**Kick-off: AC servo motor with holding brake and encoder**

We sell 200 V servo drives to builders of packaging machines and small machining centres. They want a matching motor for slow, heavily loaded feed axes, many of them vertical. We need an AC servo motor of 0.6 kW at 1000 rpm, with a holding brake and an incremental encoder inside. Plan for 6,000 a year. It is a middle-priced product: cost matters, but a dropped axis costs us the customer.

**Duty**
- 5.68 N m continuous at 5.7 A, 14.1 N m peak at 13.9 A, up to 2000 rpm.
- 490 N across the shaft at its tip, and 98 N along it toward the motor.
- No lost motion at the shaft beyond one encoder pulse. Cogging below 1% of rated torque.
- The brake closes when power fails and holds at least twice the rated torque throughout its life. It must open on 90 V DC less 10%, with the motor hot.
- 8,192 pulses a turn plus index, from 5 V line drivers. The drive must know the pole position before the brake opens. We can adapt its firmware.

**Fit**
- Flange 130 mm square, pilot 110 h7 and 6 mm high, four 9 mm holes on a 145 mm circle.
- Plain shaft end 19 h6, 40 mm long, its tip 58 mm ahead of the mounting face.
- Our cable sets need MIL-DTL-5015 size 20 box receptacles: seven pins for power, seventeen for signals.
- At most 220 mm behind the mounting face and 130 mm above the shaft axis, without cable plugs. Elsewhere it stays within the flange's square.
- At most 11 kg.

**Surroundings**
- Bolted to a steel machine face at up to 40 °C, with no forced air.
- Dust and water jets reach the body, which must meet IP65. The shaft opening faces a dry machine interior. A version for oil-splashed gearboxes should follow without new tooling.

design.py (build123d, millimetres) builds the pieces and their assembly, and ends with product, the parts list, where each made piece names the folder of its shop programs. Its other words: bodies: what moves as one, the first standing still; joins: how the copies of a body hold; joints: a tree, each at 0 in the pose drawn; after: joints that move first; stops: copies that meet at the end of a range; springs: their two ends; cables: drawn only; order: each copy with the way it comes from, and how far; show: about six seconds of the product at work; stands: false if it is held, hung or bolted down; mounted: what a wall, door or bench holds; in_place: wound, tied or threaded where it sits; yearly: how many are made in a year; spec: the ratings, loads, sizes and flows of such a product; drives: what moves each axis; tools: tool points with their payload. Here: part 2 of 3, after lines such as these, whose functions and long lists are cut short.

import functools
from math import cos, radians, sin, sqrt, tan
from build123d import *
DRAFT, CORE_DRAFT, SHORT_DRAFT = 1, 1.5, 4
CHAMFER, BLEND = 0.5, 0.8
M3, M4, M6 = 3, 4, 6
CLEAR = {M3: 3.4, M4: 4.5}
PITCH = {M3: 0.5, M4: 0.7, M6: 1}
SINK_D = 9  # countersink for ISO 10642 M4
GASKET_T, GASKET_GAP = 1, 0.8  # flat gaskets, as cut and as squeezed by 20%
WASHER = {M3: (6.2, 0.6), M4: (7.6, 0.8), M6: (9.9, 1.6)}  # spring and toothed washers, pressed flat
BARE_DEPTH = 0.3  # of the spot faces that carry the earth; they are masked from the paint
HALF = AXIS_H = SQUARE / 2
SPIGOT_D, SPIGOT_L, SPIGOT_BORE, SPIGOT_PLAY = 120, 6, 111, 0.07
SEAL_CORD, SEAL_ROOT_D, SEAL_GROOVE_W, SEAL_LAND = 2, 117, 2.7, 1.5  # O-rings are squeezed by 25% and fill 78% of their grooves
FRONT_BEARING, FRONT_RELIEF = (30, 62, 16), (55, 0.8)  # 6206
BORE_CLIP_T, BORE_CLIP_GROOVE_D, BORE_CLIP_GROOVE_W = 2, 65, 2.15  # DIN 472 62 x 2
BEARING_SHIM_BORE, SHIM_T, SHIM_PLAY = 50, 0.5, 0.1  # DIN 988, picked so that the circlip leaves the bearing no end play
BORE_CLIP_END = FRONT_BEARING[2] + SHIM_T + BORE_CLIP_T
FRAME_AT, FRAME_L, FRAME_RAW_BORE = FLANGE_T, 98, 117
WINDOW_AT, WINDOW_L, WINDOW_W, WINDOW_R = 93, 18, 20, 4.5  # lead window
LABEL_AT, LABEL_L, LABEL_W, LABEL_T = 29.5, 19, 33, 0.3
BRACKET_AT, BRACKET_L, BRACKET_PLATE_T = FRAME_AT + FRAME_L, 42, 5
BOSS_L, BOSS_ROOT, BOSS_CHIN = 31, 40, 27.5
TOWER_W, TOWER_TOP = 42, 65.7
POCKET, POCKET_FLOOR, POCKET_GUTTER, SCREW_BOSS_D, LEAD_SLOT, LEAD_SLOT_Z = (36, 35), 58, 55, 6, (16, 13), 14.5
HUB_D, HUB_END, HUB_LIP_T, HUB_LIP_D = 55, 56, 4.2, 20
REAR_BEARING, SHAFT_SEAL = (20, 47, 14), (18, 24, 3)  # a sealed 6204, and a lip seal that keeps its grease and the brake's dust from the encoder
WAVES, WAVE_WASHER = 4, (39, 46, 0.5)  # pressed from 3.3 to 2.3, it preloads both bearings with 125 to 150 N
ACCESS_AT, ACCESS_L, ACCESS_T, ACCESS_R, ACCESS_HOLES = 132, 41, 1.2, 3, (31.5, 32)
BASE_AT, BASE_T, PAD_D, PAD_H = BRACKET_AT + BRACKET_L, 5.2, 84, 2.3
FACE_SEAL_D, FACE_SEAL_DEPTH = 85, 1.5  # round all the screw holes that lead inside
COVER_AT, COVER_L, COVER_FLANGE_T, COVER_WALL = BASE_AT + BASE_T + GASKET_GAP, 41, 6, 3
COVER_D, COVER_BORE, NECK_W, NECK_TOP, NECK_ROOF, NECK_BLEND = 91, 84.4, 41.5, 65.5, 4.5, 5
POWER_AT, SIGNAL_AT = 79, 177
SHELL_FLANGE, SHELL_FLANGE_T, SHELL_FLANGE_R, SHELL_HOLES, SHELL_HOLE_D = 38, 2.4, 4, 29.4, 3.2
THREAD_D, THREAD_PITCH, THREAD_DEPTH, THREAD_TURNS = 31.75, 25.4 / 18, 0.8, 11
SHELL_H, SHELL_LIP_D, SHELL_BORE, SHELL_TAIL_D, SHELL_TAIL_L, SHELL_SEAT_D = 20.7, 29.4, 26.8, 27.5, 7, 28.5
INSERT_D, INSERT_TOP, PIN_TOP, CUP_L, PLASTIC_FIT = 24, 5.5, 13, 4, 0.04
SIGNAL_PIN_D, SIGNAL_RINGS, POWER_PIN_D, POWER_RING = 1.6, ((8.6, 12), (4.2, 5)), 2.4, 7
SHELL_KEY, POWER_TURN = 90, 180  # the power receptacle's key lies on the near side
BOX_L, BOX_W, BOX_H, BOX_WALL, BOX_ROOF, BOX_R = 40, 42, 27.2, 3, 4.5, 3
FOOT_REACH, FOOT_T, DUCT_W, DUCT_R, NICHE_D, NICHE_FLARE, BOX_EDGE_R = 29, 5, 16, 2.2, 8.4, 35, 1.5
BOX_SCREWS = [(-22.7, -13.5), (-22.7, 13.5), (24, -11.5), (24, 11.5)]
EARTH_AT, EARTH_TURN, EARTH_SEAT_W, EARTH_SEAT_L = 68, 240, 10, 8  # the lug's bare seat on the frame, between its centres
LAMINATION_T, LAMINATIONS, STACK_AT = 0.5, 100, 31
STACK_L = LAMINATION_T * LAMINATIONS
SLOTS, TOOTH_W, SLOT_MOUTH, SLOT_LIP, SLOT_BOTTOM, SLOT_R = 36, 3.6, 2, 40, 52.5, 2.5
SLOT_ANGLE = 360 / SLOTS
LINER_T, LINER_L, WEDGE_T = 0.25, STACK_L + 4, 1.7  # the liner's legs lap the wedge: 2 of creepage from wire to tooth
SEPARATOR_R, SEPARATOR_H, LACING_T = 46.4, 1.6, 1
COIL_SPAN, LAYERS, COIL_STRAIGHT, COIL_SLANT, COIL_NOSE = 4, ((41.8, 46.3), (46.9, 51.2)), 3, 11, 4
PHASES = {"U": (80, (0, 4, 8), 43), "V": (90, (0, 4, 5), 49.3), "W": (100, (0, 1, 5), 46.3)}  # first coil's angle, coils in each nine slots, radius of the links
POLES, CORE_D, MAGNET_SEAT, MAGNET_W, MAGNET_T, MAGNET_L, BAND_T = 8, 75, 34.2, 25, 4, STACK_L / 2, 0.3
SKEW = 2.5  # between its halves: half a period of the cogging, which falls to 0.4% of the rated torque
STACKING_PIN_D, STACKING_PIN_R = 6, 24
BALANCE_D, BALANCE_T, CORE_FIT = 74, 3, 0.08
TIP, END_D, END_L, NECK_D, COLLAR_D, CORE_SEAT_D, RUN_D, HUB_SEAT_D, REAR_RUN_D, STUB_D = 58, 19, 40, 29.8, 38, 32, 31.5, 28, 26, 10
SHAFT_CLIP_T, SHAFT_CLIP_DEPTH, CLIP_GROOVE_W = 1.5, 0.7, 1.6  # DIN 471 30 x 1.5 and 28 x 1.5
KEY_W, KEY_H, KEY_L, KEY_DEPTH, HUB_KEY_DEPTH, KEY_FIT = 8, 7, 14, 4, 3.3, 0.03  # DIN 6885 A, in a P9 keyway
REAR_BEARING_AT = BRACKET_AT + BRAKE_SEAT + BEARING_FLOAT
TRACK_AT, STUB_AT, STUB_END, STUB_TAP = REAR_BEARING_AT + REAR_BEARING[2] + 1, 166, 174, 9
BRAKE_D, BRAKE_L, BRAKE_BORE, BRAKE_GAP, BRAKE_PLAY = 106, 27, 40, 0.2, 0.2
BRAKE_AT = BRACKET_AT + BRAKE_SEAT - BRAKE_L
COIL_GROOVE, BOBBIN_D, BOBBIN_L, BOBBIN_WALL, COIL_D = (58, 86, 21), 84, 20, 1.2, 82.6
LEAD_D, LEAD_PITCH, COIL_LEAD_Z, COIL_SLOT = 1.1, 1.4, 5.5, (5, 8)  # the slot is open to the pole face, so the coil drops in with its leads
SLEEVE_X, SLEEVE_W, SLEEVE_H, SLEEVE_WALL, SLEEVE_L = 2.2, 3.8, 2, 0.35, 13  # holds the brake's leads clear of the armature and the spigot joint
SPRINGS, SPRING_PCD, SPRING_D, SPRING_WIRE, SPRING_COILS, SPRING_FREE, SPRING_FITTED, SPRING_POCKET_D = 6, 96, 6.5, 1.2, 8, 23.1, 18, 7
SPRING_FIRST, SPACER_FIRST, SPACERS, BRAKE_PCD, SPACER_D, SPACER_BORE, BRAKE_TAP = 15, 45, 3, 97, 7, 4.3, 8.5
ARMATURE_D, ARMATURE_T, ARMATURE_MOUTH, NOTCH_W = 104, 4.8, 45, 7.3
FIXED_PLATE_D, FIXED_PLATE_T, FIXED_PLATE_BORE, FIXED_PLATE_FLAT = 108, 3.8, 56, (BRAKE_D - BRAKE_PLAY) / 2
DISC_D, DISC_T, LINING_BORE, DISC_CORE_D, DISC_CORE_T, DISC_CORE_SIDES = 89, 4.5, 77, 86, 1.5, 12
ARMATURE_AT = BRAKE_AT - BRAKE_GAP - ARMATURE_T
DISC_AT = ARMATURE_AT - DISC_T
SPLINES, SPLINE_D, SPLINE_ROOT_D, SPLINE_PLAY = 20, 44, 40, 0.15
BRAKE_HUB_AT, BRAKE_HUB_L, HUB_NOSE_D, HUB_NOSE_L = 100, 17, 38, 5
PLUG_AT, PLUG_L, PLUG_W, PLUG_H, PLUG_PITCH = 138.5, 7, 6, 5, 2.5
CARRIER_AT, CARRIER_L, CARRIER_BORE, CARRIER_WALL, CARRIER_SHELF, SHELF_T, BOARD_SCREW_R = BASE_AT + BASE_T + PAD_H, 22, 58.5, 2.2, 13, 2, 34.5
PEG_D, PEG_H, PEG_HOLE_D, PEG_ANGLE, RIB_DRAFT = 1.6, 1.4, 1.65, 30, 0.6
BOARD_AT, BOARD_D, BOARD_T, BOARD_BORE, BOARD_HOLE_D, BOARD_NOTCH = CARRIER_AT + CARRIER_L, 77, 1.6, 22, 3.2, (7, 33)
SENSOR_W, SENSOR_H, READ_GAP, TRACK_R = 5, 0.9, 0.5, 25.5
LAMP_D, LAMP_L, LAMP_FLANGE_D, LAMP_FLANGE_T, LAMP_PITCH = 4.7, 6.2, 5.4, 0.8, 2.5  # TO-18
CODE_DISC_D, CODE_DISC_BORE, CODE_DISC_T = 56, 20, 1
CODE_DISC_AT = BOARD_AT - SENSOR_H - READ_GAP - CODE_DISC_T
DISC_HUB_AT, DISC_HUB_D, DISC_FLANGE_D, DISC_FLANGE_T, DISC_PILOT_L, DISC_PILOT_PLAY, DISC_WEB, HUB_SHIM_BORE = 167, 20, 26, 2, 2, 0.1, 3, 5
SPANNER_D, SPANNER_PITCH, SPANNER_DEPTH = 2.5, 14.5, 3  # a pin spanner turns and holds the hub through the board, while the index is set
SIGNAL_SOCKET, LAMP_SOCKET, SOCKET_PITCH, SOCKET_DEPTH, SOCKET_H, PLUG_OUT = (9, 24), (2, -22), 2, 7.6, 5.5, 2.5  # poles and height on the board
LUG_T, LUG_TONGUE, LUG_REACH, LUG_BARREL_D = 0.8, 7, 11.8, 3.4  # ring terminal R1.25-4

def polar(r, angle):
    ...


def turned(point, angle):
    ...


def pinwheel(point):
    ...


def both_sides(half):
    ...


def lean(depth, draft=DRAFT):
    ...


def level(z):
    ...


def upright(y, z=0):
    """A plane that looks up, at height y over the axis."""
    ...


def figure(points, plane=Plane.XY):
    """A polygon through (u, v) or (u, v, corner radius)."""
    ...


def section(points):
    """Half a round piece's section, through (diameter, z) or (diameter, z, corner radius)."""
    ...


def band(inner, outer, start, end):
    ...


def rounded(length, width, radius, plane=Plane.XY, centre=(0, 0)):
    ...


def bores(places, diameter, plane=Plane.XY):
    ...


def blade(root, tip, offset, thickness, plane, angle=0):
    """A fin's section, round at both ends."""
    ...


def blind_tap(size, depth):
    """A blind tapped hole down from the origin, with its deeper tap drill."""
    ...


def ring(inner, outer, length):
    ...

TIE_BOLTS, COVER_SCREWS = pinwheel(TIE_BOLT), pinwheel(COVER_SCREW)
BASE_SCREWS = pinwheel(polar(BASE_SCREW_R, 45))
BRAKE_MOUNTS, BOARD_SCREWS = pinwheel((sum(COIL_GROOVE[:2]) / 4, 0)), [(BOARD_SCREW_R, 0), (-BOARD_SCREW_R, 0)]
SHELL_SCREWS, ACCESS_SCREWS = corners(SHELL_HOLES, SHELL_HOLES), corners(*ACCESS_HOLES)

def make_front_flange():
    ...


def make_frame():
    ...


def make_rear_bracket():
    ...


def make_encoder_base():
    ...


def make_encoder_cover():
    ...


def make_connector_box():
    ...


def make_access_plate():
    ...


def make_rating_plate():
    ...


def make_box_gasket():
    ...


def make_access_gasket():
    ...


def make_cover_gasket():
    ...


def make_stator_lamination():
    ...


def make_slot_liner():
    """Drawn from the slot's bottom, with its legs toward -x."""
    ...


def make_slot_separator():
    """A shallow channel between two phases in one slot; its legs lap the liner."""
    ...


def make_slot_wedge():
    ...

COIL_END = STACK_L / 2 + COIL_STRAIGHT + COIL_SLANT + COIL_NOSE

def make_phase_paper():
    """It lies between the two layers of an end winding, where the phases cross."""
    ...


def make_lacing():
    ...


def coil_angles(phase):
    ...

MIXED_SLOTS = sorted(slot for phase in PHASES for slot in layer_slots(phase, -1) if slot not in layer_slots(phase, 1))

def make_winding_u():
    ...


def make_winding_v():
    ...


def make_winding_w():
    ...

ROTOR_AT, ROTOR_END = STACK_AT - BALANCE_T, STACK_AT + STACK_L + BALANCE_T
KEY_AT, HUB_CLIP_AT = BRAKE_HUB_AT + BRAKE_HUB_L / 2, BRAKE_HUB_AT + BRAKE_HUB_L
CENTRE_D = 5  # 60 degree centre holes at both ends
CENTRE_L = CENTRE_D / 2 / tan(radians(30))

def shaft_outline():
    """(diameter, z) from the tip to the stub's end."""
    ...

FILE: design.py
def make_shaft():
    with BuildPart() as shaft:
        revolve(section([(0, CENTRE_L - TIP), (CENTRE_D, -TIP), *shaft_outline(), (CENTRE_D, STUB_END), (0, STUB_END - CENTRE_L)]))
        revolve(band(FRONT_BEARING[0] - 2 * SHAFT_CLIP_DEPTH, COLLAR_D, -CLIP_GROOVE_W, 0), mode=Mode.SUBTRACT)
        revolve(band(HUB_SEAT_D - 2 * SHAFT_CLIP_DEPTH, COLLAR_D, HUB_CLIP_AT, HUB_CLIP_AT + CLIP_GROOVE_W), mode=Mode.SUBTRACT)
        with BuildSketch(upright(HUB_SEAT_D / 2 - KEY_DEPTH, KEY_AT)):
            SlotOverall(KEY_L, KEY_W - KEY_FIT, rotation=90)
        extrude(amount=KEY_H, mode=Mode.SUBTRACT)
        with Locations((0, 0, STUB_END)):
            add(blind_tap(M4, STUB_TAP), mode=Mode.SUBTRACT)
    return shaft.part


def rotor_outline():
    """Eight flats for the magnets, with a rib between each two."""
    half = MAGNET_W / 2 + 0.1
    rib = sqrt((CORE_D / 2) ** 2 - half ** 2)
    pole = [(rib, -half, 0.3), (MAGNET_SEAT, -half), (MAGNET_SEAT, half), (rib, half, 0.3)]
    return [(*turned(p, k * 360 / POLES), *p[2:]) for k in range(POLES) for p in pole]


STACKING_PINS = pinwheel(polar(STACKING_PIN_R, 45 + SKEW / 2))


def make_rotor_lamination():
    """The sheets are bonded on four pins. These stand off the poles, so that the half that is stacked face down is skewed."""
    with BuildPart() as lamination:
        extrude(figure(rotor_outline()), amount=LAMINATION_T)
        Hole(CORE_SEAT_D / 2)
        with Locations(*STACKING_PINS):
            Hole(STACKING_PIN_D / 2)
    return lamination.part


def make_balance_plate():
    return ring(CORE_SEAT_D, BALANCE_D, BALANCE_T)


def make_magnet():
    with BuildPart() as magnet:
        with BuildSketch():
            Rectangle(MAGNET_T, MAGNET_W, align=(Align.MIN, Align.CENTER))
            with Locations((-MAGNET_SEAT, 0)):
                Circle(MAGNET_SEAT + MAGNET_T, mode=Mode.INTERSECT)
        extrude(amount=MAGNET_L)
    return magnet.part


def make_rotor_band():
    return ring(2 * (MAGNET_SEAT + MAGNET_T), 2 * (MAGNET_SEAT + MAGNET_T + BAND_T), STACK_L)


# ---- Brake

SPRING_PLACES = [polar(SPRING_PCD / 2, SPRING_FIRST + k * 360 / SPRINGS) for k in range(SPRINGS)]
SPACER_ANGLES = [SPACER_FIRST + k * 360 / SPACERS for k in range(SPACERS)]
SPACER_PLACES = [polar(BRAKE_PCD / 2, angle) for angle in SPACER_ANGLES]


def coil_slot(top, reach):
    width, depth = COIL_SLOT
    with BuildPart() as slot:
        extrude(figure(both_sides([(COIL_GROOVE[1] / 2 - 1, width / 2), (reach, width / 2)]), level(top).rotated((0, 0, 90))), amount=depth - top)
    return slot.part


def make_brake_body():
    d = BRAKE_D - BRAKE_PLAY
    with BuildPart() as body:
        revolve(section([(BRAKE_BORE, 0), (d - 1, 0), (d, CHAMFER), (d, BRAKE_L - CHAMFER), (d - 1, BRAKE_L), (BRAKE_BORE, BRAKE_L)]))
        revolve(band(*COIL_GROOVE[:2], 0, COIL_GROOVE[2]), mode=Mode.SUBTRACT)
        extrude(bores(SPRING_PLACES, SPRING_POCKET_D), amount=SPRING_FITTED - BRAKE_GAP, mode=Mode.SUBTRACT)
        add(coil_slot(0, BRAKE_D / 2), mode=Mode.SUBTRACT)
        extrude(bores(BRAKE_MOUNTS, M4, level(COIL_GROOVE[2])), amount=BRAKE_L, mode=Mode.SUBTRACT)
        with Locations(*[Location((x, y, 0), (180, 0, 0)) for x, y in SPACER_PLACES]):
            add(blind_tap(M4, BRAKE_TAP), mode=Mode.SUBTRACT)
    return body.part


BOBBIN_BORE, BOBBIN_Z = COIL_GROOVE[0] + 0.3, COIL_GROOVE[2] - BOBBIN_L
BOBBIN_CORE_D, CHEEK_LEAN = BOBBIN_BORE + 0.3 + 2 * BOBBIN_WALL, 0.2


def bobbin_window(diameter):
    """The room for the wire, between cheeks that lean apart."""
    spread = CHEEK_LEAN * (diameter - BOBBIN_CORE_D) / (BOBBIN_D - BOBBIN_CORE_D)
    return section([(BOBBIN_CORE_D, BOBBIN_WALL, 0.5), (diameter, BOBBIN_WALL - spread), (diameter, BOBBIN_L - BOBBIN_WALL + spread), (BOBBIN_CORE_D, BOBBIN_L - BOBBIN_WALL, 0.5)])


def make_brake_bobbin():
    with BuildPart() as bobbin:
        revolve(section([(BOBBIN_BORE + 0.4, 0), (BOBBIN_D, 0), (BOBBIN_D, BOBBIN_L), (BOBBIN_BORE, BOBBIN_L)]))
        revolve(bobbin_window(BOBBIN_D), mode=Mode.SUBTRACT)
    return bobbin.part


def make_brake_coil():
    with BuildPart() as coil:
        revolve(bobbin_window(COIL_D))
    return coil.part


def make_coil_potting():
    """Poured under vacuum: it lies 1.7 thick between wire and steel, covers the bobbin and closes the slot round the leads."""
    inner, outer, depth = COIL_GROOVE
    with BuildPart() as potting:
        revolve(band(inner, outer, BRAKE_GAP, depth))
        add(coil_slot(BRAKE_GAP, BRAKE_D / 2 - 1))
        revolve(band(inner, BOBBIN_D, BOBBIN_Z, depth), mode=Mode.SUBTRACT)
        revolve(Pos(0, 0, BOBBIN_Z) * bobbin_window(BOBBIN_D))
        revolve(Pos(0, 0, BOBBIN_Z) * bobbin_window(COIL_D), mode=Mode.SUBTRACT)
        extrude(bores([(0, side * LEAD_PITCH / 2) for side in (1, -1)], LEAD_D, upright(COIL_D / 2 - 1, COIL_LEAD_Z)), amount=BRAKE_D / 2, mode=Mode.SUBTRACT)
    return potting.part


@functools.cache
def armature_blank():
    with BuildPart() as blank:
        with BuildSketch():
            Circle(ARMATURE_D / 2)
            Circle(BRAKE_BORE / 2, mode=Mode.SUBTRACT)
            with PolarLocations(BRAKE_PCD / 2 + 5, SPACERS, SPACER_FIRST):
                SlotCenterToCenter(10, NOTCH_W, mode=Mode.SUBTRACT)
        extrude(amount=ARMATURE_T)
    return blank.part


ARMATURE_CONE = [(ARMATURE_MOUTH, 0), (BRAKE_BORE, ARMATURE_T - CHAMFER)]  # clears the hub's nose, and leaves the whole pole face


def make_armature():
    with BuildPart() as armature:
        add(armature_blank())
        revolve(section([(0, 0), *ARMATURE_CONE, (0, ARMATURE_T - CHAMFER)]), mode=Mode.SUBTRACT)
    return armature.part


def fixed_plate_blank(thickness):
    with BuildPart() as blank:
        revolve(band(FIXED_PLATE_BORE, FIXED_PLATE_D, 0, thickness))
        split(bisect_by=upright(FIXED_PLATE_FLAT), keep=Keep.BOTTOM)
    return blank.part


def make_fixed_plate():
    with BuildPart() as plate:
        add(fixed_plate_blank(FIXED_PLATE_T))
        with Locations(*[Location((x, y, 0), (180, 0, 0)) for x, y in SPACER_PLACES]):
            CounterSinkHole(CLEAR[M4] / 2, SINK_D / 2, FIXED_PLATE_T, counter_sink_angle=90)
    return plate.part


def make_lead_sleeve():
    with BuildPart() as sleeve:
        with BuildSketch():
            SlotOverall(SLEEVE_W, SLEEVE_H)
            SlotOverall(SLEEVE_W - 2 * SLEEVE_WALL, SLEEVE_H - 2 * SLEEVE_WALL, mode=Mode.SUBTRACT)
        extrude(amount=SLEEVE_L)
    return sleeve.part


def make_brake_spacer():
    """Each set is faced to its own brake's armature and disc as measured, plus the gap."""
    return ring(SPACER_BORE, SPACER_D, BRAKE_AT - DISC_AT)


def make_brake_spring():
    return ring(SPRING_D - 2 * SPRING_WIRE, SPRING_D, SPRING_FITTED)


def spline_outline(play=0):
    """Twenty straight-sided teeth."""
    root, tip = SPLINE_ROOT_D / 2 + 2 * play, SPLINE_D / 2 + 2 * play
    tooth = [(root, -2 - play, 0.8), (tip, -1.2 - play, 0.8), (tip, 1.2 + play, 0.8), (root, 2 + play, 0.8)]
    return [(*turned(p, 90 + k * 360 / SPLINES), p[2]) for k in range(SPLINES) for p in tooth]


CORE_RIM, CORE_Z = [(*polar(DISC_CORE_D / 2, k * 360 / DISC_CORE_SIDES), 4) for k in range(DISC_CORE_SIDES)], (DISC_T - DISC_CORE_T) / 2


def make_disc_core():
    """The corners of its rim key the lining."""
    with BuildPart() as core:
        extrude(figure(CORE_RIM), amount=DISC_CORE_T)
        extrude(figure(spline_outline(SPLINE_PLAY)), amount=DISC_CORE_T, mode=Mode.SUBTRACT)
    return core.part


def lining_ring(stock):
    with BuildPart() as lining:
        revolve(band(LINING_BORE, DISC_D, -stock, DISC_T + stock))
        extrude(figure(CORE_RIM, level(CORE_Z)), amount=DISC_CORE_T, mode=Mode.SUBTRACT)
    return lining.part


def make_lining():
    """Pressed round the core's rim and then faced on both sides, so that the disc's thickness is one size."""
    return lining_ring(0)


def hub_bore(diameter):
    with BuildSketch() as sketch:
        Circle(diameter / 2)
        RectangleRounded(KEY_W + 0.05, HUB_SEAT_D / 2 + HUB_KEY_DEPTH, 0.25, align=(Align.CENTER, Align.MIN))
    return sketch.sketch


HUB_NOSE = [(HUB_NOSE_D, BRAKE_HUB_L), (SPLINE_D + 2 * CHAMFER, BRAKE_HUB_L - HUB_NOSE_L - CHAMFER)]  # smaller than the disc's teeth, so it finds a disc that lies 1.3 off


def make_brake_hub():
    with BuildPart() as hub:
        extrude(figure(spline_outline()), amount=BRAKE_HUB_L)
        extrude(hub_bore(HUB_SEAT_D), amount=BRAKE_HUB_L, mode=Mode.SUBTRACT)
        revolve(section([(0, 0), (HUB_SEAT_D + 2 * CHAMFER, 0), (HUB_SEAT_D, CHAMFER), (0, CHAMFER)]), mode=Mode.SUBTRACT)
        revolve(section([*HUB_NOSE, (HUB_NOSE[1][0], BRAKE_HUB_L)]), mode=Mode.SUBTRACT)
    return hub.part


# ---- Encoder

HUB_FLOOR, SPANNER_HOLES = STUB_END + SHIM_T - DISC_HUB_AT, [(way * SPANNER_PITCH / 2, 0) for way in (1, -1)]
PEGS = [polar((CARRIER_BORE + CARRIER_WALL) / 2, PEG_ANGLE + turn) for turn in (0, 180)]


def disc_hub_outline():
    """The disc has play on its pilot: its track is centred under a microscope before the glue sets."""
    seat = CODE_DISC_AT - DISC_HUB_AT
    pilot, end = CODE_DISC_BORE - DISC_PILOT_PLAY, seat + DISC_PILOT_L
    return [(DISC_HUB_D - 1, 0), (DISC_HUB_D, CHAMFER), (DISC_HUB_D, seat - DISC_FLANGE_T), (DISC_FLANGE_D, seat - DISC_FLANGE_T), (DISC_FLANGE_D, seat), (pilot, seat),
            (pilot, end - CHAMFER), (pilot - 1, end)]


def make_disc_hub():
    web, end = HUB_FLOOR + DISC_WEB, disc_hub_outline()[-1][1]
    with BuildPart() as hub:
        revolve(section([*disc_hub_outline(), (SINK_D, end), (SINK_D, web), (CLEAR[M4], web), (CLEAR[M4], HUB_FLOOR), (STUB_D, HUB_FLOOR), (STUB_D, CHAMFER), (STUB_D + 1, 0)]))
        extrude(bores(SPANNER_HOLES, SPANNER_D, level(end)), amount=-SPANNER_DEPTH, mode=Mode.SUBTRACT)
    return hub.part


def make_code_disc():
    return ring(CODE_DISC_BORE, CODE_DISC_D, CODE_DISC_T)


def make_encoder_carrier():
    """Parted at the lamp's shelf, with draft both ways from there."""
    outside, waist = CARRIER_BORE + 2 * CARRIER_WALL, CARRIER_SHELF
    with BuildPart() as carrier:
        revolve(section([(CARRIER_BORE + 0.5, 0), (outside - 0.5, 0), (outside, waist), (outside - 0.4, CARRIER_L), (CARRIER_BORE + 0.4, CARRIER_L), (CARRIER_BORE, waist)]))
        for plane, length in ((level(waist), CARRIER_L - waist), (-level(waist), waist)):
            extrude([blade(CARRIER_BORE / 2 + 0.8, BOARD_SCREW_R + 4, 0, 8, plane, angle) for angle in (0, 180)], amount=length, taper=DRAFT)
        # Four ribs centre it on the bracket's hub without play, and two pegs place the board with its sensor
        rib = (HUB_D - SPIGOT_PLAY) / 2 - lean(CARRIER_AT + waist - BRACKET_AT - HUB_END + CHAMFER, RIB_DRAFT)
        extrude([blade(rib, CARRIER_BORE / 2 + 1.6, 0, 2, -level(waist), angle) for angle in range(45, 360, 90)], amount=waist, taper=RIB_DRAFT)
        extrude(bores(PEGS, PEG_D, level(CARRIER_L)), amount=PEG_H, taper=DRAFT)
        extrude(rounded(9, 9.6, 1.5, level(waist), (0, -TRACK_R - 0.4)), amount=SHELF_T, taper=2)
        extrude(bores([(0, -TRACK_R)], LAMP_D + 0.05, level(waist)), amount=SHELF_T, mode=Mode.SUBTRACT)
        extrude(rounded(7, 8, 1, Plane.XY, (0, -CARRIER_BORE / 2)), amount=waist - 2, taper=2, mode=Mode.SUBTRACT)
        with Locations(*BOARD_SCREWS):
            add(carrier_pin(), mode=Mode.SUBTRACT)
    return carrier.part


def carrier_pin():
    with BuildPart() as pin:
        revolve(section([(0, 0), (CLEAR[M3] + 0.4, 0), (CLEAR[M3], CARRIER_SHELF), (CLEAR[M3] + 0.3, CARRIER_L), (0, CARRIER_L)]))
    return pin.part


def board_outline():
    width, root = BOARD_NOTCH
    with BuildSketch() as sketch:
        Circle(BOARD_D / 2)
        with Locations((0, -root - 10)):
            SlotOverall(20, width, rotation=90, mode=Mode.SUBTRACT)
        Circle(BOARD_BORE / 2, mode=Mode.SUBTRACT)
    return sketch.sketch


def make_encoder_board():
    with BuildPart() as board:
        extrude(board_outline(), amount=BOARD_T)
        extrude(bores(BOARD_SCREWS, BOARD_HOLE_D), amount=BOARD_T, mode=Mode.SUBTRACT)
        extrude(bores(PEGS, PEG_HOLE_D), amount=BOARD_T, mode=Mode.SUBTRACT)
    return board.part


# ---- Bought parts

def make_receptacle_shell():
    crest, root, first = THREAD_D, THREAD_D - 2 * THREAD_DEPTH, SHELL_FLANGE_T + 0.7
    thread = [(d, first + (turn + share) * THREAD_PITCH) for turn in range(THREAD_TURNS) for d, share in ((root, 0), (crest, 0.42), (crest, 0.58))]
    end = first + THREAD_TURNS * THREAD_PITCH
    with BuildPart() as shell:
        extrude(rounded(SHELL_FLANGE, SHELL_FLANGE, SHELL_FLANGE_R), amount=SHELL_FLANGE_T)
        chamfer(shell.faces().sort_by(Axis.Z)[-1].edges(), 0.3)
        revolve(section([(0, -SHELL_TAIL_L), (SHELL_TAIL_D, -SHELL_TAIL_L), (SHELL_TAIL_D, 1), (root, 1), *thread, (SHELL_LIP_D, end + 0.3), (SHELL_LIP_D, SHELL_H - 0.4),
                         (SHELL_LIP_D - 0.8, SHELL_H), (0, SHELL_H)]))
        revolve(section([(0, -SHELL_TAIL_L), (INSERT_D, -SHELL_TAIL_L), (INSERT_D, INSERT_TOP), (SHELL_BORE, INSERT_TOP), (SHELL_BORE, SHELL_H), (0, SHELL_H)]), mode=Mode.SUBTRACT)
        extrude(rounded(2.2, 2.6, 0.6, level(INSERT_TOP), polar(SHELL_BORE / 2, SHELL_KEY)), amount=SHELL_H - INSERT_TOP - 1.5)
        extrude(bores(SHELL_SCREWS, SHELL_HOLE_D), amount=SHELL_FLANGE_T, mode=Mode.SUBTRACT)
    return shell.part


# Pin inserts 20-29 and 20-15: seen on the mating face, the letters run clockwise from the key
SIGNAL_PINS = [polar(r, SHELL_KEY - k * 360 / count) for r, count in SIGNAL_RINGS for k in range(count)]  # A to M, then N to T
POWER_PIN_ANGLES = [SHELL_KEY + POWER_TURN - 30 - k * 60 for k in range(6)]
POWER_PINS = [polar(POWER_RING, angle) for angle in POWER_PIN_ANGLES] + [(0, 0)]  # A to G


def receptacle_insert(places, diameter):
    with BuildPart() as insert:
        extrude(bores([(0, 0)], INSERT_D + PLASTIC_FIT, level(-SHELL_TAIL_L)), amount=SHELL_TAIL_L + INSERT_TOP)
        with Locations(*places):
            Hole((diameter - PLASTIC_FIT) / 2)
    return insert.part


def receptacle_pin(diameter):
    """A contact with a round nose and a solder cup."""
    tail = -SHELL_TAIL_L
    with BuildPart() as pin:
        revolve(section([(0, tail - CUP_L), (diameter + 0.8, tail - CUP_L), (diameter + 0.8, tail), (diameter, tail), (diameter, PIN_TOP, 0.45 * diameter), (0, PIN_TOP)]))
    return pin.part


def make_power_insert():
    return receptacle_insert(POWER_PINS, POWER_PIN_D)


def make_signal_insert():
    return receptacle_insert(SIGNAL_PINS, SIGNAL_PIN_D)


def make_power_pin():
    return receptacle_pin(POWER_PIN_D)


def make_signal_pin():
    return receptacle_pin(SIGNAL_PIN_D)


def make_receptacle_gasket():
    with BuildPart() as gasket:
        extrude(rounded(SHELL_FLANGE, SHELL_FLANGE, SHELL_FLANGE_R), amount=GASKET_T)
        Hole(SHELL_SEAT_D / 2)
        extrude(bores(SHELL_SCREWS, SHELL_HOLE_D), amount=GASKET_T, mode=Mode.SUBTRACT)
    return gasket.part


def bearing_ring(size, outer):
    bore, outside, width = size
    split_d = bore + 0.32 * (outside - bore)
    if not outer:
        return ring(bore, split_d, width)
    with BuildPart() as piece:
        revolve(section([(split_d + 0.6, 0), (outside - 0.6, 0), (outside, 0.3), (outside, width - 0.3), (outside - 0.6, width), (split_d + 0.6, width)]))
    return piece.part


def circlip(seat, free, thickness):
    """Its edge in the groove has diameter seat; the other edge is eccentric, and ends in two lugs."""
    way = 1 if free > seat else -1
    with BuildPart() as clip:
        with BuildSketch():
            with Locations((0, -way * 0.7 * (way > 0))):
                Circle(max(seat, free) / 2)
            with Locations((0, 0.7 * (way < 0))):
                Circle(min(seat, free) / 2, mode=Mode.SUBTRACT)
            lugs = [polar(seat / 2 + way * 3.2, 90 + side * (7 if way < 0 else 12)) for side in (1, -1)]
            with Locations(*lugs):
                Circle(2.4)
                Circle(1, mode=Mode.SUBTRACT)
            Rectangle(2, seat, align=(Align.CENTER, Align.MIN), mode=Mode.SUBTRACT)
        extrude(amount=thickness)
    return clip.part


def make_wave_washer():
    """Drawn pressed nearly down to its gap."""
    inner, outer, thickness = WAVE_WASHER
    height, slope = HUB_END - HUB_LIP_T + BRACKET_AT - REAR_BEARING_AT - REAR_BEARING[2] + 0.1, 180 // WAVES
    with BuildPart() as washer:
        for start in range(0, 360, slope):
            rise = [(angle, (height - thickness) * (1 - cos(radians(WAVES * angle))) / 2) for angle in (start + k * slope / 6 for k in range(7))]
            loft([Rot(0, 0, angle) * band(inner, outer, z, z + thickness) for angle, z in rise], ruled=True)
    return washer.part


def make_shaft_seal():
    """Its lip looks toward the bearing, and is drawn a little into the shaft."""
    bore, outside, width = SHAFT_SEAL
    case, lip = outside + PLASTIC_FIT, bore - 0.1
    with BuildPart() as seal:
        revolve(section([(case, 0), (case, width), (bore + 1.4, width), (lip, 0.8), (bore + 1, 0.2), (bore + 2.6, width - 1), (outside - 2, width - 1), (outside - 2, 0)]))
    return seal.part


def shim(bore, seat):
    return ring(bore, seat - SHIM_PLAY, SHIM_T)


def o_ring(bore):
    with BuildPart() as seal:
        Torus((bore + SEAL_CORD) / 2, SEAL_CORD / 2)
    return seal.part


def make_key():
    with BuildPart() as key:
        with BuildSketch():
            SlotOverall(KEY_L, KEY_W, rotation=90)
        extrude(amount=KEY_H)
    return key.part


def shank(size, length):
    return [(size, 0.6 * PITCH[size] - length), (size - 1.2 * PITCH[size], -length), (0, -length)]


def under_head(size, washer):
    """The height and the outline of a captive washer, which is then the face that bears."""
    diameter, lift = WASHER[size] if washer else (0, 0)
    return lift, [(diameter, lift), (diameter, 0)] if washer else []


def cap_screw(size, length, washer=False):
    head, key = {M4: (7, 3), M6: (10, 5)}[size]
    lift, seat = under_head(size, washer)
    with BuildPart() as screw:
        revolve(section([(0, lift + size), (0.9 * head, lift + size), (head, lift + 0.9 * size), (head, lift), *seat, (size, 0), *shank(size, length - lift)]))
        with BuildSketch(level(lift + size)):
            RegularPolygon(key / 2, 6, major_radius=False)
        extrude(amount=-0.55 * size, mode=Mode.SUBTRACT)
    return screw.part


def sunk_screw(length):
    with BuildPart() as screw:
        revolve(section([(0, 0), (8.96, 0), (M4, -2.48), *shank(M4, length)]))
        with BuildSketch():
            RegularPolygon(1.25, 6, major_radius=False)
        extrude(amount=-1.7, mode=Mode.SUBTRACT)
    return screw.part


def pan_screw(size, length):
    """Cross recess, with a captive washer."""
    head, height = {M3: (5.6, 2.4), M4: (8, 3.1)}[size]
    lift, seat = under_head(size, True)
    with BuildPart() as screw:
        revolve(section([(0, lift + height), (head, lift + height, 0.55 * height), (head, lift), *seat, (size, 0), *shank(size, length - lift)]))
        for plane in (Plane.XZ, Plane.YZ):
            extrude(figure([(-0.3 * head, lift + height), (0, lift + 0.25 * height), (0.3 * head, lift + height)], plane), amount=0.12 * size, both=True, mode=Mode.SUBTRACT)
    return screw.part


def make_spring_washer():
    diameter, thickness = WASHER[M6]
    with BuildPart() as washer:
        revolve(band(M6 + 0.1, diameter, 0, thickness), revolution_arc=352)
    return washer.part


def make_ring_lug():
    with BuildPart() as lug:
        with BuildSketch():
            Circle(4)
            Rectangle(LUG_TONGUE + 1, LUG_BARREL_D - 0.4, align=(Align.MIN, Align.CENTER))
            Circle(2.15, mode=Mode.SUBTRACT)
        extrude(amount=LUG_T)
        extrude(bores([(0, LUG_BARREL_D / 2 + 0.1)], LUG_BARREL_D, Plane.YZ.offset(LUG_TONGUE)), amount=LUG_REACH - LUG_TONGUE)
    return lug.part


def make_lamp():
    """A point source behind a collimating lens, in a metal can."""
    with BuildPart() as lamp:
        revolve(section([(0, 0), (LAMP_FLANGE_D, 0), (LAMP_FLANGE_D, LAMP_FLANGE_T), (LAMP_D, LAMP_FLANGE_T), (LAMP_D, LAMP_L - 1.5), (LAMP_D - 0.7, LAMP_L - 1.5),
                         (LAMP_D - 0.7, LAMP_L, 1.4), (0, LAMP_L)]))
        with Locations(*[(side * LAMP_PITCH / 2, 0, -2) for side in (1, -1)]):
            Box(0.5, 0.5, 4)
    return lamp.part


def make_sensor():
    """The reticle lies on the cells, under the glass lid."""
    with BuildPart() as sensor:
        Box(SENSOR_W, SENSOR_W, SENSOR_H, align=(Align.CENTER, Align.CENTER, Align.MIN))
    return sensor.part


def socket(width, depth, height):
    """A shroud that opens toward +y, with a keyway in its roof."""
    with BuildPart() as shroud:
        Box(width, depth, height, align=(Align.CENTER, Align.CENTER, Align.MIN))
        with Locations((0, 1.5, 0.7)):
            Box(width - 1.6, depth, height - 1.4, align=(Align.CENTER, Align.CENTER, Align.MIN), mode=Mode.SUBTRACT)
            Box(1.5, depth, height, align=(Align.CENTER, Align.CENTER, Align.MIN), mode=Mode.SUBTRACT)
    return shroud.part


def plug(width, depth, height, out):
    """Drawn where it sits in its socket, with the key on top."""
    with BuildPart() as housing:
        with Locations((0, 1.5 - depth / 2, 0.7)):
            Box(width - 1.6 + PLASTIC_FIT, depth - 1.5 + out, height - 1.4, align=(Align.CENTER, Align.MIN, Align.MIN))
            Box(1.4, depth - 1.5, height - 0.7, align=(Align.CENTER, Align.MIN, Align.MIN))
    return housing.part


def board_socket(poles):
    return (poles + 1) * SOCKET_PITCH + 2, SOCKET_DEPTH, SOCKET_H


# ---- Assembly: x along the shaft, with the mounting face at x = 0

def behind(distance, turn=0, at=(0, 0)):
    """The place of a piece on the axis, or at a point of the cross section."""
    return Plane((-distance, 0, AXIS_H), x_dir=(0, -1, 0), z_dir=(-1, 0, 0)).location * Rot(0, 0, turn) * Pos(*at)


def above(distance, height, at=(0, 0), turn=0):
    """The place of a piece that stands on top."""
    return Pos(at[0] - distance, at[1], AXIS_H + height) * Rot(0, 0, turn)


FORWARD = Rot(180, 0, 0)
BOX_BASE, ACCESS_BASE, GASKET_SINK = HALF + GASKET_GAP, TOWER_TOP + GASKET_GAP, (GASKET_T - GASKET_GAP) / 2
POWER_BASE, SIGNAL_BASE = BOX_BASE + BOX_H + GASKET_GAP, NECK_TOP + GASKET_GAP
STACK_MID, SEAL_MID, BOARD_REAR = STACK_AT + STACK_L / 2, SEAL_LAND + SEAL_GROOVE_W / 2, BOARD_AT + BOARD_T
BOBBIN_AT, LAMP_AT, EARTH_BASE = BRAKE_AT + BOBBIN_Z, CARRIER_AT + CARRIER_SHELF - LAMP_FLANGE_T, HALF - BARE_DEPTH
SHEETS_AT, SLEEVE_AT, SLEEVE_Y = [STACK_AT + k * LAMINATION_T for k in range(LAMINATIONS)], DISC_AT - FIXED_PLATE_T, FIXED_PLATE_FLAT + SLEEVE_H / 2
MAGNET_PLACES = [(STACK_AT + half * MAGNET_L, k * 360 / POLES + (half - 0.5) * SKEW) for half in (0, 1) for k in range(POLES)]


def rotor_sheet(distance):
    return behind(distance, -SKEW / 2) if distance < STACK_MID else behind(distance + LAMINATION_T, SKEW / 2) * FORWARD


if __name__ == "__main__":
    stator_lamination, rotor_lamination, liner, wedge, magnet = make_stator_lamination(), make_rotor_lamination(), make_slot_liner(), make_slot_wedge(), make_magnet()
    separator, phase_paper, lacing = make_slot_separator(), make_phase_paper(), make_lacing()
    balance_plate, spacer, spring = make_balance_plate(), make_brake_spacer(), make_brake_spring()
    shell, shell_gasket, power_pin, signal_pin = make_receptacle_shell(), make_receptacle_gasket(), make_power_pin(), make_signal_pin()
    spigot_seal, spring_washer = o_ring(SEAL_ROOT_D), make_spring_washer()
    tie_bolt, cover_screw, base_screw, brake_screw, plate_screw = cap_screw(M6, 140), cap_screw(M4, 12, True), sunk_screw(14), sunk_screw(12), sunk_screw(20)
    short_screw, box_screw, board_screw = pan_screw(M3, 8), pan_screw(M3, 10), pan_screw(M3, 30)
    assembly = Compound(children=[
        behind(0) * make_front_flange(),  # Front flange-1
        behind(FRAME_AT) * make_frame(),  # Frame-1
        behind(BRACKET_AT) * make_rear_bracket(),  # Rear bracket-1
        behind(BASE_AT) * make_encoder_base(),  # Encoder base-1
        behind(BASE_AT + BASE_T - GASKET_SINK) * make_cover_gasket(),  # Cover gasket-1
        behind(COVER_AT) * make_encoder_cover(),  # Encoder cover-1
        above(POWER_AT, HALF - GASKET_SINK) * make_box_gasket(),  # Box gasket-1
        above(POWER_AT, BOX_BASE) * make_connector_box(),  # Connector box-1
        above(ACCESS_AT, TOWER_TOP - GASKET_SINK) * make_access_gasket(),  # Access gasket-1
        above(ACCESS_AT, ACCESS_BASE) * make_access_plate(),  # Access plate-1
        above(LABEL_AT, HALF) * make_rating_plate(),  # Rating plate-1
        *[behind(distance) * spigot_seal for distance in (FRAME_AT + SEAL_MID, BRACKET_AT - SEAL_MID)],  # Spigot O-ring
        behind(BASE_AT - FACE_SEAL_DEPTH / 2) * o_ring(FACE_SEAL_D),  # Base O-ring-1
        *[behind(BRACKET_AT + BOSS_L, at=p) * spring_washer for p in TIE_BOLTS],  # Spring washer
        *[behind(BRACKET_AT + BOSS_L + WASHER[M6][1], at=p) * tie_bolt for p in TIE_BOLTS],  # Tie bolt
        *[behind(COVER_AT + COVER_FLANGE_T, at=p) * cover_screw for p in COVER_SCREWS],  # Cover screw
        *[behind(CARRIER_AT, at=p) * base_screw for p in BASE_SCREWS],  # Base screw
        *[above(POWER_AT, BOX_BASE + FOOT_T, p) * box_screw for p in BOX_SCREWS],  # Box screw
        *[above(ACCESS_AT, ACCESS_BASE + ACCESS_T, p) * short_screw for p in ACCESS_SCREWS],  # Access screw

        *[behind(distance) * stator_lamination for distance in SHEETS_AT],  # Stator lamination
        *[behind(STACK_MID, k * SLOT_ANGLE, (SLOT_BOTTOM, 0)) * liner for k in range(SLOTS)],  # Slot liner
        *[behind(STACK_MID, k * SLOT_ANGLE, (SLOT_LIP, 0)) * wedge for k in range(SLOTS)],  # Slot wedge
        *[behind(STACK_MID, k * SLOT_ANGLE, (SEPARATOR_R, 0)) * separator for k in MIXED_SLOTS],  # Slot separator
        behind(STACK_MID) * make_winding_u(),  # Winding U-1
        behind(STACK_MID) * make_winding_v(),  # Winding V-1
        behind(STACK_MID) * make_winding_w(),  # Winding W-1
        *[behind(STACK_MID + z) * phase_paper for z in (COIL_NOSE - COIL_END, LINER_L / 2)],  # Phase paper
        *[behind(STACK_MID + z) * lacing for z in (-COIL_END, COIL_END - LACING_T)],  # Lacing

        behind(0) * make_shaft(),  # Shaft-1
        *[behind(distance) * balance_plate for distance in (ROTOR_AT, STACK_AT + STACK_L)],  # Balance plate
        *[rotor_sheet(distance) * rotor_lamination for distance in SHEETS_AT],  # Rotor lamination
        *[behind(distance, angle, (MAGNET_SEAT, 0)) * magnet for distance, angle in MAGNET_PLACES],  # Magnet
        behind(STACK_AT) * make_rotor_band(),  # Rotor band-1
        behind(0) * bearing_ring(FRONT_BEARING, False),  # Front bearing inner ring-1

        behind(0) * bearing_ring(FRONT_BEARING, True),  # Front bearing outer ring-1
        behind(FRONT_BEARING[2]) * shim(BEARING_SHIM_BORE, FRONT_BEARING[1]),  # Bearing shim-1
        behind(BORE_CLIP_END - BORE_CLIP_T) * circlip(BORE_CLIP_GROOVE_D, 55.5, BORE_CLIP_T),  # Bore circlip-1
        behind(-SHAFT_CLIP_T) * circlip(FRONT_BEARING[0] - 2 * SHAFT_CLIP_DEPTH, 34.5, SHAFT_CLIP_T),  # Shaft circlip-1
        behind(REAR_BEARING_AT) * bearing_ring(REAR_BEARING, False),  # Rear bearing inner ring-1
        behind(REAR_BEARING_AT) * bearing_ring(REAR_BEARING, True),  # Rear bearing outer ring-1
        behind(REAR_BEARING_AT + REAR_BEARING[2] - 0.05) * make_wave_washer(),  # Wave washer-1
        behind(BRACKET_AT + HUB_END - HUB_LIP_T) * make_shaft_seal(),  # Shaft seal-1

        behind(BRAKE_AT) * make_brake_body(),  # Brake body-1
        behind(BOBBIN_AT) * make_brake_bobbin(),  # Brake bobbin-1
        behind(BOBBIN_AT) * make_brake_coil(),  # Brake coil-1
        behind(BRAKE_AT) * make_coil_potting(),  # Coil potting-1
        *[behind(BRAKE_AT - BRAKE_GAP, at=p) * spring for p in SPRING_PLACES],  # Brake spring
        *[behind(DISC_AT, at=p) * spacer for p in SPACER_PLACES],  # Brake spacer
        behind(ARMATURE_AT) * make_armature(),  # Armature-1
        behind(DISC_AT + CORE_Z) * make_disc_core(),  # Disc core-1
        behind(DISC_AT) * make_lining(),  # Lining-1
        behind(DISC_AT - FIXED_PLATE_T) * make_fixed_plate(),  # Fixed plate-1
        *[behind(DISC_AT - FIXED_PLATE_T, at=p) * FORWARD * plate_screw for p in SPACER_PLACES],  # Plate screw
        behind(SLEEVE_AT, at=(SLEEVE_X, SLEEVE_Y)) * make_lead_sleeve(),  # Lead sleeve-1
        *[behind(BASE_AT, at=p) * brake_screw for p in BRAKE_MOUNTS],  # Brake screw
        behind(BRAKE_HUB_AT) * make_brake_hub(),  # Brake hub-1
        above(KEY_AT, HUB_SEAT_D / 2 - KEY_DEPTH, turn=90) * make_key(),  # Hub key-1
        behind(HUB_CLIP_AT) * circlip(HUB_SEAT_D - 2 * SHAFT_CLIP_DEPTH, 32, SHAFT_CLIP_T),  # Hub circlip-1
        above(PLUG_AT, POCKET_FLOOR, (0, PLUG_OUT / 2), 180) * socket(PLUG_W, PLUG_L, PLUG_H),  # Brake socket-1
        above(PLUG_AT, POCKET_FLOOR, (0, PLUG_OUT / 2), 180) * plug(PLUG_W, PLUG_L, PLUG_H, PLUG_OUT),  # Brake plug-1

        behind(CARRIER_AT) * make_encoder_carrier(),  # Encoder carrier-1
        behind(LAMP_AT, at=(0, -TRACK_R)) * make_lamp(),  # Encoder lamp-1
        behind(STUB_END) * shim(HUB_SHIM_BORE, STUB_D),  # Hub shim-1
        behind(DISC_HUB_AT) * make_disc_hub(),  # Disc hub-1
        behind(CODE_DISC_AT) * make_code_disc(),  # Code disc-1
        behind(DISC_HUB_AT + HUB_FLOOR + DISC_WEB) * pan_screw(M4, 10),  # Hub screw-1
        behind(BOARD_AT) * make_encoder_board(),  # Encoder board-1
        behind(BOARD_AT - SENSOR_H, at=(0, -TRACK_R)) * make_sensor(),  # Encoder sensor-1
        *[behind(BOARD_REAR, at=p) * board_screw for p in BOARD_SCREWS],  # Board screw
        behind(BOARD_REAR, 180, (0, -SIGNAL_SOCKET[1])) * socket(*board_socket(SIGNAL_SOCKET[0])),  # Signal socket-1
        behind(BOARD_REAR, 180, (0, -SIGNAL_SOCKET[1])) * plug(*board_socket(SIGNAL_SOCKET[0]), PLUG_OUT),  # Signal plug-1
        behind(BOARD_REAR, 180, (0, -LAMP_SOCKET[1])) * socket(*board_socket(LAMP_SOCKET[0])),  # Lamp socket-1
        behind(BOARD_REAR, 180, (0, -LAMP_SOCKET[1])) * plug(*board_socket(LAMP_SOCKET[0]), PLUG_OUT),  # Lamp plug-1

        above(POWER_AT, POWER_BASE, turn=POWER_TURN) * shell,  # Power receptacle-1
        above(POWER_AT, POWER_BASE) * make_power_insert(),  # Power insert-1
        *[above(POWER_AT, POWER_BASE, p) * power_pin for p in POWER_PINS],  # Power pin
        above(SIGNAL_AT, SIGNAL_BASE) * shell,  # Signal receptacle-1
        above(SIGNAL_AT, SIGNAL_BASE) * make_signal_insert(),  # Signal insert-1
        *[above(SIGNAL_AT, SIGNAL_BASE, p) * signal_pin for p in SIGNAL_PINS],  # Signal pin
        *[above(distance, height - GASKET_GAP - GASKET_SINK) * shell_gasket for distance, height in ((POWER_AT, POWER_BASE), (SIGNAL_AT, SIGNAL_BASE))],  # Receptacle gasket
        *[above(distance, height + SHELL_FLANGE_T, p) * short_screw for distance, height in ((POWER_AT, POWER_BASE), (SIGNAL_AT, SIGNAL_BASE)) for p in SHELL_SCREWS],  # Receptacle screw
        above(EARTH_AT, EARTH_BASE, turn=EARTH_TURN) * make_ring_lug(),  # Earth lug-1
        above(EARTH_AT, EARTH_BASE + LUG_T) * pan_screw(M4, 6),  # Earth screw-1
    ])


# ---- Product

AHEAD, ASTERN, UP, DOWN, NEAR, FAR = [1, 0, 0], [-1, 0, 0], [0, 0, 1], [0, 0, -1], [0, -1, 0], [0, 1, 0]
PAINT, ALLOY = "#1e1e20 paint", "aluminium A380"
POWER_UNIT, SIGNAL_UNIT = "receptacle MS3102A20-15P, 7 pins, 500 V 23 A", "receptacle MS3102A20-29P, 17 pins, 13 A"
PHASE_WIRE = "enamelled copper wire 1.1 class F, motor phase winding of 132 turns, 200 V 5.7 A"


def copies(name, count, first=1):
    return [f"{name}-{k}" for k in range(first, first + count)]


def made(name, material, finish, **more):
    return {name: {"folder": name.lower().replace(" ", "_"), "material": material, "finish": finish, **more}}


def bought(name, what, finish, material=None, grams=None, **more):
    return {name: {"bought": what, "finish": finish, **({"material": material, "grams": grams} if material else {}), **more}}


def sems(name, size, length, grams, head="pan head", washer="spring", finish="blackened steel"):
    thread = {"male": True, "d": size, "pitch": PITCH[size], "from": [0, 0, 0], "to": [0, 0, WASHER[size][1] - length]}
    return bought(name, f"{head} screw M{size}x{length} with captive {washer} washer", finish, "steel", grams, threads=[thread])


def point(distance, at):
    """A point of the cross section, as a point of the product."""
    return [-distance, -at[0], AXIS_H + at[1]]


def radial(angle):
    x, y = polar(1, angle)
    return [0, -x, y]


def put(names, way=None, travel=30):
    return {"put": [names] if isinstance(names, str) else names, **({"from": way, "travel": travel} if way else {})}


def lead(diameter, colour, *stations):
    return {"d": diameter, "finish": f"{colour} plastic", "through": [["stator", place, way] for place, way in stations]}


def cup(distance, base, pin):
    return [pin[0] - distance, pin[1], AXIS_H + base - SHELL_TAIL_L - CUP_L]


def in_box(x, y, height):
    return [x - POWER_AT, y, AXIS_H + height]


def stowed(pin, start, low, high, widest):
    """A lead's spare length, so that the receptacle lifts out for soldering: a spiral round the box that ends at its pin."""
    end = start - (start - POWER_PIN_ANGLES[pin]) % 360

    def place(angle):
        return Vector(in_box(*polar(min(widest, POWER_RING + (angle - end) / 30), angle), min(high, low + (start - angle) / 22)))

    angles = [start + k * (end + 80 - start) / 4 for k in range(5)]
    stations = [(list(place(angle)), list((place(angle - 30) - place(angle + 20)).normalized())) for angle in angles]
    return [*stations, (cup(POWER_AT, POWER_BASE, POWER_PINS[pin]), UP)]


def phase_lead(phase, pin, colour):
    """From the first coil's nose through the frame's window."""
    start, widest = point(STACK_MID + COIL_END - COIL_NOSE / 2, polar(LAYERS[1][1], PHASES[phase][0])), POWER_RING + 2 + 2.1 * pin
    window = in_box(-10 - 1.5 * pin, 4 * pin - 1.5, HALF - 2.5 + pin / 2)
    way = list((Vector(in_box(*polar(widest, 110), HALF + 6)) - Vector(start)).normalized())
    return lead(1.8, colour, (start, [0.7, 0, 1]), (window, way), *stowed(pin, 100 - 10 * pin, HALF + 4.5, HALF + 7.5, widest))


def earth_lead():
    along = polar(1, EARTH_TURN)
    barrel = [along[0] * LUG_REACH - EARTH_AT, along[1] * LUG_REACH, AXIS_H + EARTH_BASE + LUG_BARREL_D / 2]
    return lead(1.8, "green", (barrel, [*along, 0]), *stowed(3, EARTH_TURN - 5, HALF + 5, HALF + 7.5, 15.3))


def star_link(one, other):
    """Joins the last coils of two phases."""
    first, last, nose = coil_angles(one)[-1], coil_angles(other)[-1], STACK_MID + COIL_END - COIL_NOSE / 2
    middle = (first + last) / 2
    return lead(1.1, "brown", (point(nose, polar(LAYERS[1][1], first)), radial(first)), (point(nose, polar(LAYERS[1][1] + 4.8, middle)), radial(middle - 90)),
                (point(nose, polar(LAYERS[1][1], last)), radial(last + 180)))


def coil_lead(side):
    """From the brake coil up through its potting, and round to the socket in the pocket."""
    rise, turn, height = BRAKE_AT + COIL_LEAD_Z - side * LEAD_PITCH / 2, PLUG_AT + side * PLUG_PITCH / 2, POCKET_FLOOR + PLUG_H / 2
    reach = (turn - rise) / 2
    return lead(LEAD_D, "yellow", (point(rise, (0, COIL_D / 2)), UP), (point(rise, (0, height - 5)), UP), (point(rise, (-5, height)), FAR), (point(rise, (-7, height)), FAR),
                (point(rise + reach, (-7 - reach, height)), ASTERN), (point(turn, (-7, height)), NEAR), (point(turn, (-(PLUG_L + PLUG_OUT) / 2, height)), NEAR))


def brake_lead(side, pin):
    """From the plug down through the slot, forward over the brake through its sleeve, and up through the frame's window."""
    turn, drop, height, run = PLUG_AT + side * PLUG_PITCH / 2, PLUG_AT - 11 - side * PLUG_PITCH / 2, POCKET_FLOOR + PLUG_H / 2, SLEEVE_Y
    reach, bend, across = (turn - drop) / 2, (height - run) / 2, SLEEVE_X + side * LEAD_PITCH / 2
    window, shelf = WINDOW_AT + WINDOW_L / 2 - 3, HALF + 11.8 + side * 0.6
    return lead(LEAD_D, "yellow", (point(turn, ((PLUG_L + PLUG_OUT) / 2, height)), NEAR), (point(turn, (8.5, height)), NEAR), (point(turn - reach, (8.5 + reach, height)), AHEAD),
                (point(drop, (8.5, height)), FAR), (point(drop, (across + bend, height)), FAR), (point(drop, (across, height - bend)), DOWN),
                (point(drop - bend, (across, run)), AHEAD), (point(window + 5, (across, run)), AHEAD), (point(window, (across, run + 5)), UP),
                (point(window, (across, HALF + 4)), UP), *stowed(pin, 155, shelf, shelf, 15.5))


def signal_lead(pin, colour):
    """It hangs in a loop behind the board, so that the cover comes off far enough to pull the plug."""
    poles, height = SIGNAL_SOCKET
    across, near, bend, low = (pin - (poles - 1) / 2) * SOCKET_PITCH, BOARD_REAR + SOCKET_H / 2, 3.6, -6
    return lead(1.1, colour, (point(near, (across, height - SOCKET_DEPTH / 2 - PLUG_OUT)), DOWN), (point(near, (across, low)), DOWN), (point(near + bend, (across, low - bend)), ASTERN),
                (point(near + 2 * bend, (across, low)), UP), (point(near + 2 * bend, (across, BOARD_D / 2 - 6)), UP), (cup(SIGNAL_AT, SIGNAL_BASE, SIGNAL_PINS[pin]), UP))


def lamp_lead(side, colour):
    start, pin, outside, end = LAMP_AT - 3.5, side * LAMP_PITCH / 2, -BOARD_NOTCH[1] - 3, BOARD_REAR + SOCKET_H / 2
    return lead(0.9, colour, (point(start, (pin, -TRACK_R)), DOWN), (point(start, (pin, outside + 4)), DOWN), (point(start + 4, (pin, outside)), ASTERN),
                (point(end - 4, (side, outside)), ASTERN), (point(end, (side, outside + 4)), UP), (point(end, (side, LAMP_SOCKET[1] - SOCKET_DEPTH / 2 - PLUG_OUT)), UP))


STATOR_SHEETS, ROTOR_SHEETS = copies("Stator lamination", LAMINATIONS), copies("Rotor lamination", LAMINATIONS)
LINERS, WEDGES, MAGNETS = copies("Slot liner", SLOTS), copies("Slot wedge", SLOTS), copies("Magnet", len(MAGNET_PLACES))
SEPARATORS, REAR_RINGS = copies("Slot separator", len(MIXED_SLOTS)), ["Rear bearing inner ring-1", "Rear bearing outer ring-1"]
POWER_PARTS = ["Power receptacle-1", "Power insert-1", *copies("Power pin", len(POWER_PINS))]
SIGNAL_PARTS = ["Signal receptacle-1", "Signal insert-1", *copies("Signal pin", len(SIGNAL_PINS))]

product = {
    "name": "AC servo motor, 0.6 kW, with brake and encoder",
    "yearly": 6000,
    "pieces": {
        **made("Front flange", ALLOY, PAINT), **made("Frame", "aluminium 6063-T6", PAINT), **made("Rear bracket", ALLOY, PAINT),
        **made("Encoder base", ALLOY, PAINT), **made("Encoder cover", ALLOY, PAINT), **made("Connector box", ALLOY, PAINT),
        **made("Access plate", "steel DC01", PAINT), **made("Rating plate", "aluminium 1050-H14", "aluminium"),
        **made("Cover gasket", "rubber NBR", "black rubber"), **made("Box gasket", "rubber NBR", "black rubber"), **made("Access gasket", "rubber NBR", "black rubber"),
        **made("Stator lamination", "electrical steel M400-50A", "steel"), **made("Rotor lamination", "electrical steel M400-50A", "steel"),
        **made("Slot liner", "PET", "white plastic"), **made("Slot separator", "PET", "white plastic"),  # class F film, faced with aramid paper
        **made("Slot wedge", "phenolic laminate", "#a8702c plastic"),
        **made("Shaft", "steel C45", "steel"), **made("Balance plate", "brass C260", "brass"),
        **made("Brake body", "mild steel S235", "zinc steel"), **made("Brake bobbin", "PBT-GF30 V0", "white plastic"),
        **made("Armature", "mild steel S235", "steel"), **made("Fixed plate", "mild steel S235", "steel"),
        **made("Brake spacer", "free-cutting steel 11SMnPb30", "steel"), **made("Brake spring", "spring steel", "blackened steel"),
        **made("Disc core", "mild steel S235", "steel"), **made("Lining", "bakelite", "#4a3a2a plastic"),  # a filled phenolic friction compound
        **made("Brake hub", "sintered steel", "steel"), **made("Disc hub", "aluminium 6061-T6", "aluminium"),
        **made("Encoder carrier", "PBT-GF30", "black plastic"), **made("Encoder board", "FR4", "green"),
        **bought("Winding U", PHASE_WIRE, "copper", "copper", 245), **bought("Winding V", PHASE_WIRE, "copper", "copper", 245), **bought("Winding W", PHASE_WIRE, "copper", "copper", 245),
        **bought("Phase paper", "aramid insulating tape 12 x 0.25, class F", "#e8dfc0 plastic", "paper", 0.8),
        **bought("Lacing", "polyester lacing cord, class F", "white plastic", "twine", 0.3),
        **bought("Magnet", "NdFeB N38SH loaf magnet 25 x 25 x 4, nickel plated", "nickel", "NdFeB", 15.5),
        **bought("Rotor band", "glass banding tape with resin, 0.3 thick", "#c9c08a plastic", "glass fibre", 7),
        **bought("Brake coil", "enamelled copper wire 0.19 class F, brake coil of 4000 turns, 550 ohm, 90 V DC 11 W warm", "copper", "copper", 229),
        **bought("Coil potting", "epoxy potting resin", "black plastic", "epoxy", 14),
        **bought("Lead sleeve", "varnished glass sleeving 2.5, class F", "white plastic", "glass fibre", 0.1),
        **bought("Front bearing inner ring", "ball bearing 6206-2RS, 30 x 62 x 16", "steel", "steel", 65),
        **bought("Front bearing outer ring", "ball bearing 6206-2RS, 30 x 62 x 16", "steel", "steel", 135),
        **bought("Rear bearing inner ring", "ball bearing 6204-2RS, 20 x 47 x 14", "steel", "steel", 35),
        **bought("Rear bearing outer ring", "ball bearing 6204-2RS, 20 x 47 x 14", "steel", "steel", 72),
        **bought("Shaft seal", "radial lip seal 18 x 24 x 3, FKM, without spring", "black rubber", "rubber FKM", 1.2),
        **bought("Bearing shim", "shim ring DIN 988 50 x 62 x 0.5", "steel", "steel", 4.1), **bought("Hub shim", "shim ring DIN 988 5 x 10 x 0.5", "steel", "steel", 0.2),
        **bought("Bore circlip", "circlip DIN 472 62 x 2", "blackened steel", "spring steel", 11, flexible=True),
        **bought("Shaft circlip", "circlip DIN 471 30 x 1.5", "blackened steel", "spring steel", 3.3, flexible=True),
        **bought("Hub circlip", "circlip DIN 471 28 x 1.5", "blackened steel", "spring steel", 2.9, flexible=True),
        **bought("Wave washer", "wave spring washer 39 x 46 x 0.5 for a 6204, four waves, free height 3.3", "blackened steel", "spring steel", 1.9, flexible=True),
        **bought("Hub key", "parallel key DIN 6885 A 8 x 7 x 14", "steel", "steel", 5.4),
        **bought("Spigot O-ring", "ORING 117x2", "black rubber"), **bought("Base O-ring", "ORING 85x2", "black rubber"),
        **bought("Tie bolt", "ISO4762 M6x140", "blackened steel"), **bought("Spring washer", "spring washer DIN 7980 M6", "blackened steel", "spring steel", 0.6),
        # The countersunk screws go in with thread locker
        **bought("Base screw", "ISO10642 M4x14", "zinc steel"), **bought("Brake screw", "ISO10642 M4x12", "zinc steel"), **bought("Plate screw", "ISO10642 M4x20", "zinc steel"),
        **sems("Cover screw", M4, 12, 2.2, "socket cap"), **sems("Board screw", M3, 30, 1.9), **sems("Hub screw", M4, 10, 2),
        **sems("Receptacle screw", M3, 8, 0.9, washer="toothed"), **sems("Access screw", M3, 8, 0.9, washer="toothed"), **sems("Box screw", M3, 10, 1, washer="toothed"),
        **sems("Earth screw", M4, 6, 1.7, washer="toothed", finish="zinc steel"),
        **bought("Earth lug", "ring terminal R1.25-4", "tin", "copper", 0.8),
        **bought("Power receptacle", POWER_UNIT, PAINT, "aluminium", 19), **bought("Power insert", POWER_UNIT, "black plastic", "phenolic", 9), **bought("Power pin", POWER_UNIT, "silver", "brass", 1.1),
        **bought("Signal receptacle", SIGNAL_UNIT, "#33352a paint", "aluminium", 19), **bought("Signal insert", SIGNAL_UNIT, "black plastic", "phenolic", 9),
        **bought("Signal pin", SIGNAL_UNIT, "silver", "brass", 0.5),
        **bought("Receptacle gasket", "flange gasket for shell size 20", "black rubber", "rubber NBR", 0.8),
        **bought("Code disc", "chrome-on-glass code disc 56 x 20 x 1, 2048 lines, index and U, V, W tracks for 8 poles", "clear", "glass", 5.4),
        **bought("Encoder lamp", "infrared point-source LED with collimating lens, TO-18, beam 1 degree, 20 mA, 125 C", "nickel", "steel", 0.3),
        **bought("Encoder sensor", "phased-array encoder chip with reticle, iC-PT H type, QFN32 5 x 5, fourfold, A B Z and U V W, 5 V, 120 C", "black plastic", "epoxy", 0.1),
        **bought("Signal socket", "socket JST S9B-PH-SM4-TB, 9 poles 2 A, 105 C", "white plastic", "PA6", 1), **bought("Signal plug", "plug JST PHR-9, 9 poles 2 A, 105 C", "white plastic", "PA6", 0.7),
        **bought("Lamp socket", "socket JST S2B-PH-SM4-TB, 2 poles 2 A, 105 C", "white plastic", "PA6", 0.4), **bought("Lamp plug", "plug JST PHR-2, 2 poles 2 A, 105 C", "white plastic", "PA6", 0.2),
        **bought("Brake socket", "wire-to-wire socket, 2 poles 250 V 3 A", "white plastic", "PA6", 0.4), **bought("Brake plug", "wire-to-wire plug, 2 poles 250 V 3 A", "white plastic", "PA6", 0.3),
    },
